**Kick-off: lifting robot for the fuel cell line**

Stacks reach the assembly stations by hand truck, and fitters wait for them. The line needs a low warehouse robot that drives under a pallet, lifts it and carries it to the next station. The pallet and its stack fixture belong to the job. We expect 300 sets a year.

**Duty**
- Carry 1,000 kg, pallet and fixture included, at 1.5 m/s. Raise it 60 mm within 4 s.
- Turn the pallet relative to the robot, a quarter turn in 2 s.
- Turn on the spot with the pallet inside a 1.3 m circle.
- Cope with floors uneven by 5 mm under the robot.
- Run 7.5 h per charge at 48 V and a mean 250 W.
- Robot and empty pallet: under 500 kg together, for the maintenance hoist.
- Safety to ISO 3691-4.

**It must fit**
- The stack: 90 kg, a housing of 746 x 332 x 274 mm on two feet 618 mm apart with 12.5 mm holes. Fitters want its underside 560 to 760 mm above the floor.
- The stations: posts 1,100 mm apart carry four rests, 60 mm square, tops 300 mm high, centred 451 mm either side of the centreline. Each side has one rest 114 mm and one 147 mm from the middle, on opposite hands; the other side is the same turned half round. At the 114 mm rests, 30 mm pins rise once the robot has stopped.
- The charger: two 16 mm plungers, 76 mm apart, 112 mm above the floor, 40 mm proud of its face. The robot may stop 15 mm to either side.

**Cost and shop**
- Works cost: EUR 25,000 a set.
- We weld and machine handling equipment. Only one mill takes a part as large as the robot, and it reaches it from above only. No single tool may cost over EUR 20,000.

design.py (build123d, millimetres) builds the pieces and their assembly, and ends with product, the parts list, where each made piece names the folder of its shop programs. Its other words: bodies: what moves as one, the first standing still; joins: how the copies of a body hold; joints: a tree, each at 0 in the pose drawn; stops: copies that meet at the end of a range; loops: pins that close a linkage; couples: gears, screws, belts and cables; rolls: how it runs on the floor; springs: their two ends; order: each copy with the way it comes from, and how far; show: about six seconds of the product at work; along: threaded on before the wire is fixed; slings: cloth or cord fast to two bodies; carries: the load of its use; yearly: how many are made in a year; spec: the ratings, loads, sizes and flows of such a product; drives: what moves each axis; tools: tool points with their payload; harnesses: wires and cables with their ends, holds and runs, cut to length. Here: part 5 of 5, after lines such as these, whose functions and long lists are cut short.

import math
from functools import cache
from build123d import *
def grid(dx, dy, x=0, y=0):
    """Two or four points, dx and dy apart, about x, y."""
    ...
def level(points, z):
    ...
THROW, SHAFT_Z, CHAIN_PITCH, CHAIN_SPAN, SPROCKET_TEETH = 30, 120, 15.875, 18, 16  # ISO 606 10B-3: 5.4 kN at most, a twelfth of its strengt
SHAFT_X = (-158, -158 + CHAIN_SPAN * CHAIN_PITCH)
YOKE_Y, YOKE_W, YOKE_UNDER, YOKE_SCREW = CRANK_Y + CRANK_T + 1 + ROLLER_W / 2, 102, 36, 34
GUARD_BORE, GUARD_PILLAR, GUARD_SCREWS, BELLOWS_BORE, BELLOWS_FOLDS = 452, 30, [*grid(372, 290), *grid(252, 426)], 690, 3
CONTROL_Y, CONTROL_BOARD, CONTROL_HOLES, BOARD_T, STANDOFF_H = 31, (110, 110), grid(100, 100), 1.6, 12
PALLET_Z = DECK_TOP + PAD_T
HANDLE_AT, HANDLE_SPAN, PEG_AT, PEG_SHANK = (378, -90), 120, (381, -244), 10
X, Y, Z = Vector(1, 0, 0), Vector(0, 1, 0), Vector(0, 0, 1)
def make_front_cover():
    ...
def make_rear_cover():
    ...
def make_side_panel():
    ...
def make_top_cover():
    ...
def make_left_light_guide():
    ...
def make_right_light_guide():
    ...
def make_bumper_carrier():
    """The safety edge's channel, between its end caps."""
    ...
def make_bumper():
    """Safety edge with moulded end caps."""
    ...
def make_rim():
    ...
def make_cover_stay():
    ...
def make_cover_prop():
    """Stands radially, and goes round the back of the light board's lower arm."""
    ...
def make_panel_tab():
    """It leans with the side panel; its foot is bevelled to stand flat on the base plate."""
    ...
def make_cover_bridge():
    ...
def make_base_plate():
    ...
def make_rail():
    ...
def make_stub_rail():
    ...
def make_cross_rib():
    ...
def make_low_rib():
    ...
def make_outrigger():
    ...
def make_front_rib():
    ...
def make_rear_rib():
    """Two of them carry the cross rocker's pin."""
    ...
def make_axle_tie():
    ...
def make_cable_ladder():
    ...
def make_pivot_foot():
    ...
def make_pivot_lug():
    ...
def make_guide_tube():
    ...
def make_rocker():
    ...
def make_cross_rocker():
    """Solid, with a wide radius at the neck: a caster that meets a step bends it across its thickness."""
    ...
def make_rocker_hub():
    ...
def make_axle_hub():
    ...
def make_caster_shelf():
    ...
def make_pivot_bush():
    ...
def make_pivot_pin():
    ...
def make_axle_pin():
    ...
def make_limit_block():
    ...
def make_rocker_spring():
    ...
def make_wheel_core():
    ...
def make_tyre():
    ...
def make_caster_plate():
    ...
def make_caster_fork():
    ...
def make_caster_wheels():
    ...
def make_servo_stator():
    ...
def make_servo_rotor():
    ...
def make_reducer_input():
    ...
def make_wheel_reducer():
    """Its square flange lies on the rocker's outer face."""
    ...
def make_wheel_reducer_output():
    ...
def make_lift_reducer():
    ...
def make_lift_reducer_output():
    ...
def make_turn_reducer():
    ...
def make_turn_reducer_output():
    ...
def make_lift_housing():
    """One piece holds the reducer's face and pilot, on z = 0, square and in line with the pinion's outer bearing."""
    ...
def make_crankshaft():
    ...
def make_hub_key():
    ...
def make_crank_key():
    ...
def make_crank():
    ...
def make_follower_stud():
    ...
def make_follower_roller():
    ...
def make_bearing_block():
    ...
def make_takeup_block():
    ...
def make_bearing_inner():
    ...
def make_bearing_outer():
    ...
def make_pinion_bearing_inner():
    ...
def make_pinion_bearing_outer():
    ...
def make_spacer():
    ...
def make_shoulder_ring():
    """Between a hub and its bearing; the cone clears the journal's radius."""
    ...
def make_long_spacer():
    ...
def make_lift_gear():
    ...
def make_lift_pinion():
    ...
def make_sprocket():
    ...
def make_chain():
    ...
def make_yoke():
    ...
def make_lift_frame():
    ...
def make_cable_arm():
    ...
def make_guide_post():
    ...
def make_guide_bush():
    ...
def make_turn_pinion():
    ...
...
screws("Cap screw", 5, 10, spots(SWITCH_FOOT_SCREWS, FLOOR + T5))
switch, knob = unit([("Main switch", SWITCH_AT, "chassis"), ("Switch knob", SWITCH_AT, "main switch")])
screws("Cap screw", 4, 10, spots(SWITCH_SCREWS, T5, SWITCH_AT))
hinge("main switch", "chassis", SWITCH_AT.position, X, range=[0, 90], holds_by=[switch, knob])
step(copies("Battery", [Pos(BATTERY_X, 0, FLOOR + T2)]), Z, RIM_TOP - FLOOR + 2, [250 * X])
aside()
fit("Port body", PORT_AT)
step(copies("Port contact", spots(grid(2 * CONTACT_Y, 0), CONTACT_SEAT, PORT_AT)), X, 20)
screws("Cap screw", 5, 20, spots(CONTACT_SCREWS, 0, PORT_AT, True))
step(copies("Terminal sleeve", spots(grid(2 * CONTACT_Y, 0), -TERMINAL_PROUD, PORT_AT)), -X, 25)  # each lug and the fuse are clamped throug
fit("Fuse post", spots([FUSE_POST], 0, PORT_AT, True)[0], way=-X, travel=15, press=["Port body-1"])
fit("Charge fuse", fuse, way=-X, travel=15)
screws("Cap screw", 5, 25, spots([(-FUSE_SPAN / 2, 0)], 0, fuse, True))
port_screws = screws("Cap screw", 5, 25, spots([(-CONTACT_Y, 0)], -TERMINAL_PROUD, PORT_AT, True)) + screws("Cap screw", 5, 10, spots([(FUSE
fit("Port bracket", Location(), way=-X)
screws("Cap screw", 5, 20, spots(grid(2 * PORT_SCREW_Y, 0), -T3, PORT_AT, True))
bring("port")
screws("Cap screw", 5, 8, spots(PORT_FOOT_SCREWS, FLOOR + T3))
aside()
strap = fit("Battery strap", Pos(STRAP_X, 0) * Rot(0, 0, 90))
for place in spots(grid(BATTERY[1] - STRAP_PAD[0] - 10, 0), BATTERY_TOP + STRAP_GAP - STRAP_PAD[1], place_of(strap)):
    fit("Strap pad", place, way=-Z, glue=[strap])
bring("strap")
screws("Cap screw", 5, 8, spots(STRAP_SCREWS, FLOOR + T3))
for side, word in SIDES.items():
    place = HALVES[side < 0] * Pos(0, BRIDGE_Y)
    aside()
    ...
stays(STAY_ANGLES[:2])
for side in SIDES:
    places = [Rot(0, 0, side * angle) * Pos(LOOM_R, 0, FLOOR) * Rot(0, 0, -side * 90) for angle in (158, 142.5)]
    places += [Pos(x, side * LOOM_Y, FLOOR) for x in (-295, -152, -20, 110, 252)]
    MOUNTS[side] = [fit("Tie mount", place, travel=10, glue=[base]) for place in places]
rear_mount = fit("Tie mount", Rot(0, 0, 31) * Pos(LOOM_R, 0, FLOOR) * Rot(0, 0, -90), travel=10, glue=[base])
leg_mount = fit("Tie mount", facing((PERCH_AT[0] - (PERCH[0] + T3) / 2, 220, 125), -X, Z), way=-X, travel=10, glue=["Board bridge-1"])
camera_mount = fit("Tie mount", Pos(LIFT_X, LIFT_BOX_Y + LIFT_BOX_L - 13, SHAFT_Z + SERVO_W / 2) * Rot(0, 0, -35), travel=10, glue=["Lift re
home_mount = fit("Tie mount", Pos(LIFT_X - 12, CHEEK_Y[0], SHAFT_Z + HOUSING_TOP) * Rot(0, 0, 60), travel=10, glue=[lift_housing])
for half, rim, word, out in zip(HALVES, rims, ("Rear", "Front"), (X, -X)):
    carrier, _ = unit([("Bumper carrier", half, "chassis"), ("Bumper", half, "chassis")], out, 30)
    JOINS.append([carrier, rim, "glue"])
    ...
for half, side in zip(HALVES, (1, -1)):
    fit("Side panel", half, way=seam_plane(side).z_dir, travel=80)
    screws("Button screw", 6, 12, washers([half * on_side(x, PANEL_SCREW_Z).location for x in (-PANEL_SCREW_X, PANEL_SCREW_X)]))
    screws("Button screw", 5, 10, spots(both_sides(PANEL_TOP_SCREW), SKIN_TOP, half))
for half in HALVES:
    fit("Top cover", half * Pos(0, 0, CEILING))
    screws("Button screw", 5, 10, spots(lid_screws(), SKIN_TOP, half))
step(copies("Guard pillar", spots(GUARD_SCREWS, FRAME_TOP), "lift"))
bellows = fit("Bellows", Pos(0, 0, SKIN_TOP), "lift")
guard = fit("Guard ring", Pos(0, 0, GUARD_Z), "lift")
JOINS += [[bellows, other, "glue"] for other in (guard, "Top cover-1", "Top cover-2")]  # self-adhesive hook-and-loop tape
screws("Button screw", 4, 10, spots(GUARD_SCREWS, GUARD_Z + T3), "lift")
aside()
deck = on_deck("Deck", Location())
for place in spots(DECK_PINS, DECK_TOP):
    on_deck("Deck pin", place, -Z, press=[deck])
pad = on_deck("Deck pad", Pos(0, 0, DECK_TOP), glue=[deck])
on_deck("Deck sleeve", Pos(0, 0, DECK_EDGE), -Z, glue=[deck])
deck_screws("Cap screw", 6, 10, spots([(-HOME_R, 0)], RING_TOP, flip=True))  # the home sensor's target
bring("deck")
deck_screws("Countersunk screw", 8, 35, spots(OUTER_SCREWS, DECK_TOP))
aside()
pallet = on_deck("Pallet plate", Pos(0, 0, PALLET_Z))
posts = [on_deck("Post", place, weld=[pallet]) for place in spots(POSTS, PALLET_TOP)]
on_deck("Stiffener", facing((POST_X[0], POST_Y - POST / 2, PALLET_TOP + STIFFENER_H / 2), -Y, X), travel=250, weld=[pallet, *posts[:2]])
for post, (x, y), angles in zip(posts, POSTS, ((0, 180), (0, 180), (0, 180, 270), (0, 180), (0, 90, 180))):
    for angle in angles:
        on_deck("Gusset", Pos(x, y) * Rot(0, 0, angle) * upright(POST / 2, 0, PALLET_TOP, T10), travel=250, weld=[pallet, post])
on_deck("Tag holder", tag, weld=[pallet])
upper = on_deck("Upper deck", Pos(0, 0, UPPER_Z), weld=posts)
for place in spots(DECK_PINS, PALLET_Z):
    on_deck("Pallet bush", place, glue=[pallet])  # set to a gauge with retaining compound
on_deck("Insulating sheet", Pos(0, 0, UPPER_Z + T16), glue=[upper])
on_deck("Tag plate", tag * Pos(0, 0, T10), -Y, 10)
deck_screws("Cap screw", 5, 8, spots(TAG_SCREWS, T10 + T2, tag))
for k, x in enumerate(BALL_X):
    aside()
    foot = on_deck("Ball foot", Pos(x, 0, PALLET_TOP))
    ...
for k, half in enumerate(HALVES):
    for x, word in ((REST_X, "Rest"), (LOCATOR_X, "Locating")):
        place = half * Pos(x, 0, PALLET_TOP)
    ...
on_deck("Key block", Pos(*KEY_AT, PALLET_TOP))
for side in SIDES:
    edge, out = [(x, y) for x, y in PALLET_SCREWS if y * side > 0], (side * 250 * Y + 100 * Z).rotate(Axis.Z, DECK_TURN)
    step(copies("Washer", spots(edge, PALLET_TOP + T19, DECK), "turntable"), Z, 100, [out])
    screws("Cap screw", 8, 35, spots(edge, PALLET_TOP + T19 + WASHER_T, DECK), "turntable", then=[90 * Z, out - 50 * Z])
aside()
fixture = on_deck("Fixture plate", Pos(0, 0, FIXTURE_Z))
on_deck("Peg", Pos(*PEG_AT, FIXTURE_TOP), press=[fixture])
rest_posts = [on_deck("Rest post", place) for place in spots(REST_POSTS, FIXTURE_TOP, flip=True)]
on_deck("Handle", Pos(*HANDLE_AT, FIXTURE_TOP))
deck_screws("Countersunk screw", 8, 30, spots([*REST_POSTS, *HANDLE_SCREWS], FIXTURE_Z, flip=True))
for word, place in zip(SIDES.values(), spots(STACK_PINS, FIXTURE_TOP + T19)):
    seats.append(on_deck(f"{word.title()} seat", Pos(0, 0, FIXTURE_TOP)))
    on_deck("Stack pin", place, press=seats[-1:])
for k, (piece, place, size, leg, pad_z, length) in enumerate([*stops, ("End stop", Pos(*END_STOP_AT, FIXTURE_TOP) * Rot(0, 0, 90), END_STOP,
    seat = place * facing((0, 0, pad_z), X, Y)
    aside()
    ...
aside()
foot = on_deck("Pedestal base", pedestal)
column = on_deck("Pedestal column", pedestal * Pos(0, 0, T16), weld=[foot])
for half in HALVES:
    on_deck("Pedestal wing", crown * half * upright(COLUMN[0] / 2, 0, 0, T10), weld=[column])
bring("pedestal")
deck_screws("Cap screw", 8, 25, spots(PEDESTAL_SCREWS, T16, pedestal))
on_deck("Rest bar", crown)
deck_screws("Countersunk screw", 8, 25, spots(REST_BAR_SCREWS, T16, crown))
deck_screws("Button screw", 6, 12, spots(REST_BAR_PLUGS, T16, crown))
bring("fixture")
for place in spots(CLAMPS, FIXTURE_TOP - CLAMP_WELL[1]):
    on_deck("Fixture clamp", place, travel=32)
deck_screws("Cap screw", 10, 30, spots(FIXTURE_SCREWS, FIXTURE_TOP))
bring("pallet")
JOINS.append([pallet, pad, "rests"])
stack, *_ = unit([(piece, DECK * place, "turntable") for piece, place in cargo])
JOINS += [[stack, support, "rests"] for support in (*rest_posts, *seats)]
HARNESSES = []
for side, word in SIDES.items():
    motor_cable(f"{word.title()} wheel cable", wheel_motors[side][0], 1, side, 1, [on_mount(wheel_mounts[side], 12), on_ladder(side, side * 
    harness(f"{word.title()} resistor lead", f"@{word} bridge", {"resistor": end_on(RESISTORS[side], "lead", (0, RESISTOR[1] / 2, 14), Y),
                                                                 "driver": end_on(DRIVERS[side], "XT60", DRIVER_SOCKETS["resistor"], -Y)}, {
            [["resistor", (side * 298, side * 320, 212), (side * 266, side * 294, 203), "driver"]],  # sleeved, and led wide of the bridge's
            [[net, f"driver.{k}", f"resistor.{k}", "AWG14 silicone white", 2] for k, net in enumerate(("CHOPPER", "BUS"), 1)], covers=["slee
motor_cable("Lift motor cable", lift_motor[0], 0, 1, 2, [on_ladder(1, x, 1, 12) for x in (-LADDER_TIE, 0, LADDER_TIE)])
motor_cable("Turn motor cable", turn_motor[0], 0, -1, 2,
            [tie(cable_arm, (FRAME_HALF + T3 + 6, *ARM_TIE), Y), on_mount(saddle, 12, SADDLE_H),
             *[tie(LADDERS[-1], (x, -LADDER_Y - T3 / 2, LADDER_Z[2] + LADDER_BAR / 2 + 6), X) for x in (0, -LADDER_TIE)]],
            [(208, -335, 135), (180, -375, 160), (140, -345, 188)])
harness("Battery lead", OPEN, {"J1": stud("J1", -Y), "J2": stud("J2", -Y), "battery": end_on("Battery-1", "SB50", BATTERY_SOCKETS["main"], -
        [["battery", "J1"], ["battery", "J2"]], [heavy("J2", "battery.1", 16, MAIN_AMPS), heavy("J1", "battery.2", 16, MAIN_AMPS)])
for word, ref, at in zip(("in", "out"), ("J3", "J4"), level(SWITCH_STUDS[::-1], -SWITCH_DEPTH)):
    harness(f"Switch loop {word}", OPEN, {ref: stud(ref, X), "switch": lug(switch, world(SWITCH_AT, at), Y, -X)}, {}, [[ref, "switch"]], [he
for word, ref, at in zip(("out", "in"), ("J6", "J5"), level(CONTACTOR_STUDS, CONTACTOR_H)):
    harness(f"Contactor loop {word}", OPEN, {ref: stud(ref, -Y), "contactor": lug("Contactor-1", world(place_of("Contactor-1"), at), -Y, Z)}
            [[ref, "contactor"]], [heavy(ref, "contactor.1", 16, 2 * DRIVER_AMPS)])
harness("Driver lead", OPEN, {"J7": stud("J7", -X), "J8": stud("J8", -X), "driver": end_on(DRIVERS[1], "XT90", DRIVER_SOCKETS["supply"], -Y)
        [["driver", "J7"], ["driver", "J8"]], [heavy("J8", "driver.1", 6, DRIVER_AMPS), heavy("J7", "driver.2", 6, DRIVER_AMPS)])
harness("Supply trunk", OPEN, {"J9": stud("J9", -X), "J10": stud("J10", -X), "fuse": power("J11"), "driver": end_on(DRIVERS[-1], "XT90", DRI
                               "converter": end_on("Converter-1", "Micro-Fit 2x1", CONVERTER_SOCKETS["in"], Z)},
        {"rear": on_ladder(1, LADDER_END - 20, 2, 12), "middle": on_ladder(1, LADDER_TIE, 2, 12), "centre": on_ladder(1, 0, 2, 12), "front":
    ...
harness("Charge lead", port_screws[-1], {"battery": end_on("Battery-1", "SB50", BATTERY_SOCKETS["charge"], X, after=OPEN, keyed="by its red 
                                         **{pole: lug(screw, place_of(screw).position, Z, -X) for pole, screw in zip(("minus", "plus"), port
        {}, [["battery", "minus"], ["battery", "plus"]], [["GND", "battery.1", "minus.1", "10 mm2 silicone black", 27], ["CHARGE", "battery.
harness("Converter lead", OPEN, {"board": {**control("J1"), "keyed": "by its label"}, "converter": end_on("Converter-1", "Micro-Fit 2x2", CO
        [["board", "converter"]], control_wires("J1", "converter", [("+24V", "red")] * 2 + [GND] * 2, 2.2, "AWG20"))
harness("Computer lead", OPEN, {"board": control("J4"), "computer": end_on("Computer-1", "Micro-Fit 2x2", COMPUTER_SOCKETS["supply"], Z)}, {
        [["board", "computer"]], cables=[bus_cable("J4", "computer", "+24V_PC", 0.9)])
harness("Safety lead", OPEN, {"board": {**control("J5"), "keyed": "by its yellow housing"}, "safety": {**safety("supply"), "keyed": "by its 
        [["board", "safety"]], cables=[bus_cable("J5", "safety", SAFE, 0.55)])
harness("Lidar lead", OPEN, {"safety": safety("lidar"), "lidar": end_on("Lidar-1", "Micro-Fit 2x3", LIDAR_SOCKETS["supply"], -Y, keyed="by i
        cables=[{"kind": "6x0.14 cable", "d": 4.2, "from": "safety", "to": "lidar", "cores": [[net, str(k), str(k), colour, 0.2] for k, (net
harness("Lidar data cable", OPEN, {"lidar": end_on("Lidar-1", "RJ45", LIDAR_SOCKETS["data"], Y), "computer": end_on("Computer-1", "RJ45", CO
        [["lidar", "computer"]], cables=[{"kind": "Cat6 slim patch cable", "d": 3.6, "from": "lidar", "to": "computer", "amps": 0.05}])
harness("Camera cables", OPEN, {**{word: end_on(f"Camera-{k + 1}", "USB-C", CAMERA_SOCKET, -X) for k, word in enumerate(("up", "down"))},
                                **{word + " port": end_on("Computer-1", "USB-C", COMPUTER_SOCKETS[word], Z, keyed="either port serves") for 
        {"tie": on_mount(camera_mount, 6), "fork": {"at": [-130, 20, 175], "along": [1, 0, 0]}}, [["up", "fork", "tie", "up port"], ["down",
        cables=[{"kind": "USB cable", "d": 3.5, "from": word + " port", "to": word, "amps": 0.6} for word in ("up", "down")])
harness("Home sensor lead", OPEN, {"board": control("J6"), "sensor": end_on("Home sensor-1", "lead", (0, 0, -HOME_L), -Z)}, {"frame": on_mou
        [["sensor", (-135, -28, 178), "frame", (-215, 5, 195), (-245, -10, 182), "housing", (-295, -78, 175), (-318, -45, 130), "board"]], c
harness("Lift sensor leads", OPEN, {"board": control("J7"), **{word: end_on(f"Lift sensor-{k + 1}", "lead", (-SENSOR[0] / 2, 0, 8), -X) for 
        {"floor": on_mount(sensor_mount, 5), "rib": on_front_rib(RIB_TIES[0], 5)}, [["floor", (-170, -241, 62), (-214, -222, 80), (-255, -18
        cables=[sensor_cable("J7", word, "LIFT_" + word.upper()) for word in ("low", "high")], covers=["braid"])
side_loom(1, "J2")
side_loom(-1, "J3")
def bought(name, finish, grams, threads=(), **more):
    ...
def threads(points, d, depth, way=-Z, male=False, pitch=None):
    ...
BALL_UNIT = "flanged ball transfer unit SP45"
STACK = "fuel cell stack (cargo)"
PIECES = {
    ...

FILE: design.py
    "Tie mount": bought("self-adhesive cable tie mount 19 x 19", "white plastic", 1, material="ABS"),
    "Tie saddle": bought("screw-on cable tie saddle 22 x 15", "black plastic", 2, material="PA6"),
    "Standoff": {"bought": f"STANDOFF M3x{STANDOFF_H}"},
    "Pillar": bought("hexagon pillar M3 x 12, male-female", "brass", 2, threads([(0, 0, 0)], 3, 6, male=True) + threads([(0, 0, STANDOFF_H)], 3, 8)),
    "Ball housing": bought(BALL_UNIT, "zinc steel", 350),
    "Ball": bought(BALL_UNIT, "chrome", 370),
    "Guard pillar": bought("hexagon pillar M4 x 30, male-female", "zinc steel", 9, threads([(0, 0, 0)], 4, 8, male=True) + threads([(0, 0, GUARD_PILLAR)], 4, 10)),
    "Bellows": bought("round bellows of coated cloth 690 x 750, 15 to 90 long", "black rubber", 350, material="fabric"),
    "Terminal sleeve": bought("tinned brass spacer 5.3 x 10 x 19", "nickel", 9, material="brass C360"),
    "Clinch nut": {"bought": "CLINCH M5"},
    "Small clinch nut": {"bought": "CLINCH M4"},
    "Lock nut": {"bought": "ISO4032 M8"},
    "Fixture clamp": bought("wing clamping screw M10 x 28", "stainless steel", 120, threads([(0, 0, 0)], 10, 28, male=True)),
    "Handle": bought("bridge handle 120, M8", "black plastic", 90, threads(level(grid(0, HANDLE_SPAN), 0), 8, 20, Z)),
    "Stack": bought(STACK, "#cbc7c4 paint", 90000, prop=True),
    "Stack cap": bought(STACK, "red plastic", 3, prop=True),
    "Stack plug": bought(STACK, "black plastic", 20, prop=True),
    "Stack terminal": bought(STACK, "black plastic", 60, prop=True),
    "Washer": {"bought": "ISO7089 M8"},
    "Small washer": {"bought": "ISO7089 M6"},
    "End washer": bought("shaft end washer 6.4 x 28 x 2", "zinc steel", 9),
    "Tapping screw": {"bought": "TAPPING 2.9x9.5"},

    **{piece: {"bought": piece.replace(kind, standard), "finish": "zinc steel"} for piece in PLACES for kind, standard in SCREWS.items() if piece.startswith(kind)},
}

if __name__ == "__main__":
    def placed(name, piece):
        return [place * piece for place in PLACES[name]]

    assembly = Compound(children=[
        *placed("Base plate", make_base_plate()),  # Base plate
        *placed("Rail", make_rail()),  # Rail
        *placed("Cross rib", make_cross_rib()),  # Cross rib
        *placed("Front rib", make_front_rib()),  # Front rib
        *placed("Low rib", make_low_rib()),  # Low rib
        *placed("Stub rail", make_stub_rail()),  # Stub rail
        *placed("Outrigger", make_outrigger()),  # Outrigger
        *placed("Pivot foot", make_pivot_foot()),  # Pivot foot
        *placed("Pivot lug", make_pivot_lug()),  # Pivot lug
        *placed("Rear rib", make_rear_rib()),  # Rear rib
        *placed("Axle tie", make_axle_tie()),  # Axle tie
        *placed("Guide tube", make_guide_tube()),  # Guide tube
        *placed("Battery tray", make_battery_tray()),  # Battery tray
        *placed("Rim", make_rim()),  # Rim
        *placed("Cover prop", make_cover_prop()),  # Cover prop
        *placed("Panel tab", make_panel_tab()),  # Panel tab
        *placed("Guide bush", make_guide_bush()),  # Guide bush
        *placed("Lift sensor", make_lift_sensor()),  # Lift sensor
        *placed("Cap screw M3x16", make_screw("ISO4762", 3, 16)),  # Cap screw M3x16
        *placed("Tie mount", make_tie_mount()),  # Tie mount
        *placed("Cross rocker", make_cross_rocker()),  # Cross rocker
        *placed("Caster shelf", make_caster_shelf()),  # Caster shelf
        *placed("Axle hub", make_axle_hub()),  # Axle hub
        *placed("Pivot bush", make_pivot_bush()),  # Pivot bush
        *placed("Caster plate", make_caster_plate()),  # Caster plate
        *placed("Caster fork", make_caster_fork()),  # Caster fork
        *placed("Caster wheels", make_caster_wheels()),  # Caster wheels
        *placed("Hex bolt M10x16", make_screw("ISO4017", 10, 16)),  # Hex bolt M10x16
        *placed("Axle pin", make_axle_pin()),  # Axle pin
        *placed("Cap screw M5x16", make_screw("ISO4762", 5, 16)),  # Cap screw M5x16
        *placed("Dowel", make_dowel()),  # Dowel
        *placed("Lift housing", make_lift_housing()),  # Lift housing
        *placed("Lift reducer", make_lift_reducer()),  # Lift reducer
        *placed("Lift reducer output", make_lift_reducer_output()),  # Lift reducer output
        *placed("Lift reducer input", make_reducer_input()),  # Lift reducer input
        *placed("Servo stator", make_servo_stator()),  # Servo stator
        *placed("Servo rotor", make_servo_rotor()),  # Servo rotor
        *placed("Cap screw M6x20", make_screw("ISO4762", 6, 20)),  # Cap screw M6x20
        *placed("Button screw M6x30", make_screw("ISO7380", 6, 30)),  # Button screw M6x30
        *placed("Cap screw M8x110", make_screw("ISO4762", 8, 110)),  # Cap screw M8x110
        *placed("Rocker", make_rocker()),  # Rocker
        *placed("Rocker hub", make_rocker_hub()),  # Rocker hub
        *placed("Wheel reducer", make_wheel_reducer()),  # Wheel reducer
        *placed("Wheel reducer output", make_wheel_reducer_output()),  # Wheel reducer output
        *placed("Wheel reducer input", make_reducer_input()),  # Wheel reducer input
        *placed("Cap screw M8x25", make_screw("ISO4762", 8, 25)),  # Cap screw M8x25
        *placed("Wheel core", make_wheel_core()),  # Wheel core
        *placed("Tyre", make_tyre()),  # Tyre
        *placed("Cap screw M6x10", make_screw("ISO4762", 6, 10)),  # Cap screw M6x10
        *placed("Pivot pin", make_pivot_pin()),  # Pivot pin
        *placed("Rocker spring", make_rocker_spring()),  # Rocker spring
        *placed("Limit block", make_limit_block()),  # Limit block
        *placed("Countersunk screw M8x16", make_screw("ISO10642", 8, 16)),  # Countersunk screw M8x16
        *placed("Hex bolt M10x55", make_screw("ISO4017", 10, 55)),  # Hex bolt M10x55
        *placed("Tie saddle", make_tie_saddle()),  # Tie saddle
        *placed("Button screw M4x10", make_screw("ISO7380", 4, 10)),  # Button screw M4x10
        *placed("Cable ladder", make_cable_ladder()),  # Cable ladder
        *placed("Cap screw M4x10", make_screw("ISO4762", 4, 10)),  # Cap screw M4x10
        *placed("Crankshaft", make_crankshaft()),  # Crankshaft
        *placed("Hub key", make_hub_key()),  # Hub key
        *placed("Lift gear", make_lift_gear()),  # Lift gear
        *placed("Shoulder ring", make_shoulder_ring()),  # Shoulder ring
        *placed("Bearing block", make_bearing_block()),  # Bearing block
        *placed("Bearing inner", make_bearing_inner()),  # Bearing inner
        *placed("Bearing outer", make_bearing_outer()),  # Bearing outer
        *placed("Spacer", make_spacer()),  # Spacer
        *placed("Crank key", make_crank_key()),  # Crank key
        *placed("Crank", make_crank()),  # Crank
        *placed("Follower stud", make_follower_stud()),  # Follower stud
        *placed("Follower roller", make_follower_roller()),  # Follower roller
        *placed("Yoke", make_yoke()),  # Yoke
        *placed("Sprocket", make_sprocket()),  # Sprocket
        *placed("Long spacer", make_long_spacer()),  # Long spacer
        *placed("Takeup block", make_takeup_block()),  # Takeup block
        *placed("Washer", make_washer()),  # Washer
        *placed("Cap screw M8x50", make_screw("ISO4762", 8, 50)),  # Cap screw M8x50
        *placed("Hex bolt M8x25", make_screw("ISO4017", 8, 25)),  # Hex bolt M8x25
        *placed("Lock nut", make_lock_nut()),  # Lock nut
        *placed("Lift pinion", make_lift_pinion()),  # Lift pinion
        *placed("Pinion bearing inner", make_pinion_bearing_inner()),  # Pinion bearing inner
        *placed("Pinion bearing outer", make_pinion_bearing_outer()),  # Pinion bearing outer
        *placed("End washer", make_end_washer()),  # End washer
        *placed("Button screw M6x16", make_screw("ISO7380", 6, 16)),  # Button screw M6x16
        *placed("Chain", make_chain()),  # Chain
        *placed("Floor shade", make_floor_shade()),  # Floor shade
        *placed("Camera plate", make_camera_plate()),  # Camera plate
        *placed("Camera", make_camera()),  # Camera
        *placed("Top shade", make_top_shade()),  # Top shade
        *placed("Lift frame", make_lift_frame()),  # Lift frame
        *placed("Guide post", make_guide_post()),  # Guide post
        *placed("Cap screw M10x30", make_screw("ISO4762", 10, 30)),  # Cap screw M10x30
        *placed("Cable arm", make_cable_arm()),  # Cable arm
        *placed("Turn reducer", make_turn_reducer()),  # Turn reducer
        *placed("Turn reducer output", make_turn_reducer_output()),  # Turn reducer output
        *placed("Turn reducer input", make_reducer_input()),  # Turn reducer input
        *placed("Button screw M6x25", make_screw("ISO7380", 6, 25)),  # Button screw M6x25
        *placed("Home sensor", make_home_sensor()),  # Home sensor
        *placed("Sensor nut", make_sensor_nut()),  # Sensor nut
        *placed("Countersunk screw M8x25", make_screw("ISO10642", 8, 25)),  # Countersunk screw M8x25
        *placed("Slewing inner", make_slewing_inner()),  # Slewing inner
        *placed("Slewing gear", make_slewing_gear()),  # Slewing gear
        *placed("Cap screw M8x30", make_screw("ISO4762", 8, 30)),  # Cap screw M8x30
        *placed("Turn pinion", make_turn_pinion()),  # Turn pinion
        *placed("Cover stay", make_cover_stay()),  # Cover stay
        *placed("Clinch nut", make_clinch_nut()),  # Clinch nut
        *placed("Cap screw M5x8", make_screw("ISO4762", 5, 8)),  # Cap screw M5x8
        *placed("Front tray", make_front_tray()),  # Front tray
        *placed("Standoff", make_standoff()),  # Standoff
        *placed("Small clinch nut", make_small_clinch_nut()),  # Small clinch nut
        *placed("Lidar", make_lidar()),  # Lidar
        *placed("Lidar hood", make_lidar_hood()),  # Lidar hood
        *placed("Control board", make_control_board()),  # Control board
        *placed("Cap screw M3x8", make_screw("ISO4762", 3, 8)),  # Cap screw M3x8
        *placed("Computer", make_computer()),  # Computer
        *placed("Cap screw M4x8", make_screw("ISO4762", 4, 8)),  # Cap screw M4x8
        *placed("Converter", make_converter()),  # Converter
        *placed("Safety controller", make_safety_controller()),  # Safety controller
        *placed("Servo driver", make_servo_driver()),  # Servo driver
        *placed("Speaker", make_speaker()),  # Speaker
        *placed("Contactor", make_contactor()),  # Contactor
        *placed("Board bridge", make_board_bridge()),  # Board bridge
        *placed("Pillar", make_pillar()),  # Pillar
        *placed("Power board", make_power_board()),  # Power board
        *placed("Switch bracket", make_switch_bracket()),  # Switch bracket
        *placed("Cap screw M5x10", make_screw("ISO4762", 5, 10)),  # Cap screw M5x10
        *placed("Main switch", make_main_switch()),  # Main switch
        *placed("Switch knob", make_switch_knob()),  # Switch knob
        *placed("Battery", make_battery()),  # Battery
        *placed("Port body", make_port_body()),  # Port body
        *placed("Port contact", make_port_contact()),  # Port contact
        *placed("Cap screw M5x20", make_screw("ISO4762", 5, 20)),  # Cap screw M5x20
        *placed("Terminal sleeve", make_terminal_sleeve()),  # Terminal sleeve
        *placed("Fuse post", make_fuse_post()),  # Fuse post
        *placed("Charge fuse", make_charge_fuse()),  # Charge fuse
        *placed("Cap screw M5x25", make_screw("ISO4762", 5, 25)),  # Cap screw M5x25
        *placed("Port bracket", make_port_bracket()),  # Port bracket
        *placed("Battery strap", make_battery_strap()),  # Battery strap
        *placed("Strap pad", make_strap_pad()),  # Strap pad
        *placed("Cover bridge", make_cover_bridge()),  # Cover bridge
        *placed("Braking resistor", make_braking_resistor()),  # Braking resistor
        *placed("Bumper carrier", make_bumper_carrier()),  # Bumper carrier
        *placed("Bumper", make_bumper()),  # Bumper
        *placed("Rear cover", make_rear_cover()),  # Rear cover
        *placed("Left light guide", make_left_light_guide()),  # Left light guide
        *placed("Light board", make_light_board()),  # Light board
        *placed("Tapping screw", make_tapping_screw()),  # Tapping screw
        *placed("Right light guide", make_right_light_guide()),  # Right light guide
        *placed("Stop button", make_stop_button()),  # Stop button
        *placed("Stop contacts", make_stop_contacts()),  # Stop contacts
        *placed("Button screw M5x10", make_screw("ISO7380", 5, 10)),  # Button screw M5x10
        *placed("Front cover", make_front_cover()),  # Front cover
        *placed("Push button", make_push_button()),  # Push button
        *placed("Button nut", make_button_nut()),  # Button nut
        *placed("Side panel", make_side_panel()),  # Side panel
        *placed("Small washer", make_small_washer()),  # Small washer
        *placed("Button screw M6x12", make_screw("ISO7380", 6, 12)),  # Button screw M6x12
        *placed("Top cover", make_top_cover()),  # Top cover
        *placed("Guard pillar", make_guard_pillar()),  # Guard pillar
        *placed("Bellows", make_bellows()),  # Bellows
        *placed("Guard ring", make_guard_ring()),  # Guard ring
        *placed("Deck", make_deck()),  # Deck
        *placed("Deck pin", make_deck_pin()),  # Deck pin
        *placed("Deck pad", make_deck_pad()),  # Deck pad
        *placed("Deck sleeve", make_deck_sleeve()),  # Deck sleeve
        *placed("Countersunk screw M8x35", make_screw("ISO10642", 8, 35)),  # Countersunk screw M8x35
        *placed("Pallet plate", make_pallet_plate()),  # Pallet plate
        *placed("Post", make_post()),  # Post
        *placed("Stiffener", make_stiffener()),  # Stiffener
        *placed("Gusset", make_gusset()),  # Gusset
        *placed("Tag holder", make_tag_holder()),  # Tag holder
        *placed("Upper deck", make_upper_deck()),  # Upper deck
        *placed("Pallet bush", make_pallet_bush()),  # Pallet bush
        *placed("Insulating sheet", make_insulating_sheet()),  # Insulating sheet
        *placed("Tag plate", make_tag_plate()),  # Tag plate
        *placed("Ball foot", make_ball_foot()),  # Ball foot
        *placed("Ball upright", make_ball_upright()),  # Ball upright
        *placed("Ball housing", make_ball_housing()),  # Ball housing
        *placed("Ball", make_ball()),  # Ball
        *placed("Rest block", make_rest_block()),  # Rest block
        *placed("Rest pad", make_rest_pad()),  # Rest pad
        *placed("Cap screw M6x30", make_screw("ISO4762", 6, 30)),  # Cap screw M6x30
        *placed("Locating block", make_locating_block()),  # Locating block
        *placed("Locating bush", make_locating_bush()),  # Locating bush
        *placed("Locating pad", make_locating_pad()),  # Locating pad
        *placed("Key block", make_key_block()),  # Key block
        *placed("Cap screw M8x35", make_screw("ISO4762", 8, 35)),  # Cap screw M8x35
        *placed("Fixture plate", make_fixture_plate()),  # Fixture plate
        *placed("Peg", make_peg()),  # Peg
        *placed("Rest post", make_rest_post()),  # Rest post
        *placed("Handle", make_handle()),  # Handle
        *placed("Countersunk screw M8x30", make_screw("ISO10642", 8, 30)),  # Countersunk screw M8x30
        *placed("Left seat", make_left_seat()),  # Left seat
        *placed("Stack pin", make_stack_pin()),  # Stack pin
        *placed("Right seat", make_right_seat()),  # Right seat
        *placed("Side stop", make_side_stop()),  # Side stop
        *placed("Side stop pad", make_side_stop_pad()),  # Side stop pad
        *placed("Cap screw M6x50", make_screw("ISO4762", 6, 50)),  # Cap screw M6x50
        *placed("End stop", make_end_stop()),  # End stop
        *placed("End stop pad", make_end_stop_pad()),  # End stop pad
        *placed("Cap screw M6x25", make_screw("ISO4762", 6, 25)),  # Cap screw M6x25
        *placed("Pedestal base", make_pedestal_base()),  # Pedestal base
        *placed("Pedestal column", make_pedestal_column()),  # Pedestal column
        *placed("Pedestal wing", make_pedestal_wing()),  # Pedestal wing
        *placed("Rest bar", make_rest_bar()),  # Rest bar
        *placed("Fixture clamp", make_fixture_clamp()),  # Fixture clamp
        *placed("Stack", make_stack()),  # Stack
        *placed("Stack cap", make_stack_cap()),  # Stack cap
        *placed("Stack plug", make_stack_plug()),  # Stack plug
        *placed("Stack terminal", make_stack_terminal()),  # Stack terminal
    ])

product = {
    "name": "Lifting warehouse robot with docking pallet",
    "yearly": 300,
    "pieces": PIECES,
    "bodies": BODIES,
    "joins": JOINS,
    "joints": JOINTS,
    "stops": STOPS,
    "loops": [{"between": ["lift", "crank right roller"], "type": "slot", "at": [SHAFT_X[0], YOKE_Y, SHAFT_Z - THROW], "axis": [0, 1, 0], "along": [1, 0, 0]}],  # all four rollers carry
    "couples": sorted(COUPLES, key=lambda couple: "unit" in couple),
    "springs": SPRINGS,
    "slings": [[bellows, "chassis", "lift"]],
    "rolls": {"along": [-1, 0, 0], "wheels": ROLLING},
    "drives": DRIVES,
    "tools": [{"on": "Deck-1", "at": [0, 0, PALLET_Z], "payload_kg": 780}],  # the rated 1000 kg less the pallet, which is drawn
    "harnesses": HARNESSES,
    "order": ORDER[0],
    "show": [{"move": {"roll": 350}, "seconds": 1.2}, {"light": True, "seconds": 0.3}, {"move": {"crank": 180}, "seconds": 1.5}, {"move": {"turntable": 185}, "seconds": 2},
             {"move": {"roll": 700}, "seconds": 1.2}, {"move": {"crank": 0}, "seconds": 1.2}],
    "carries": [{"on": ["Pallet plate-1"], "newtons": 7650}],
    "spec": {"size": [1095, None, None], "grams": 415000,  # robot 195 kg; the pallet's 220 kg are an estimate
             "volts": 48, "watts": 250, "run_hours": 7.5,  # the mean over a shift; 1.8 kW while speeding up under full load
             "work": [{"drive": "crank", "by": "motor", "out": "lift", "travel": 2 * THROW, "newtons": 10300, "rated": 350000}]},
}
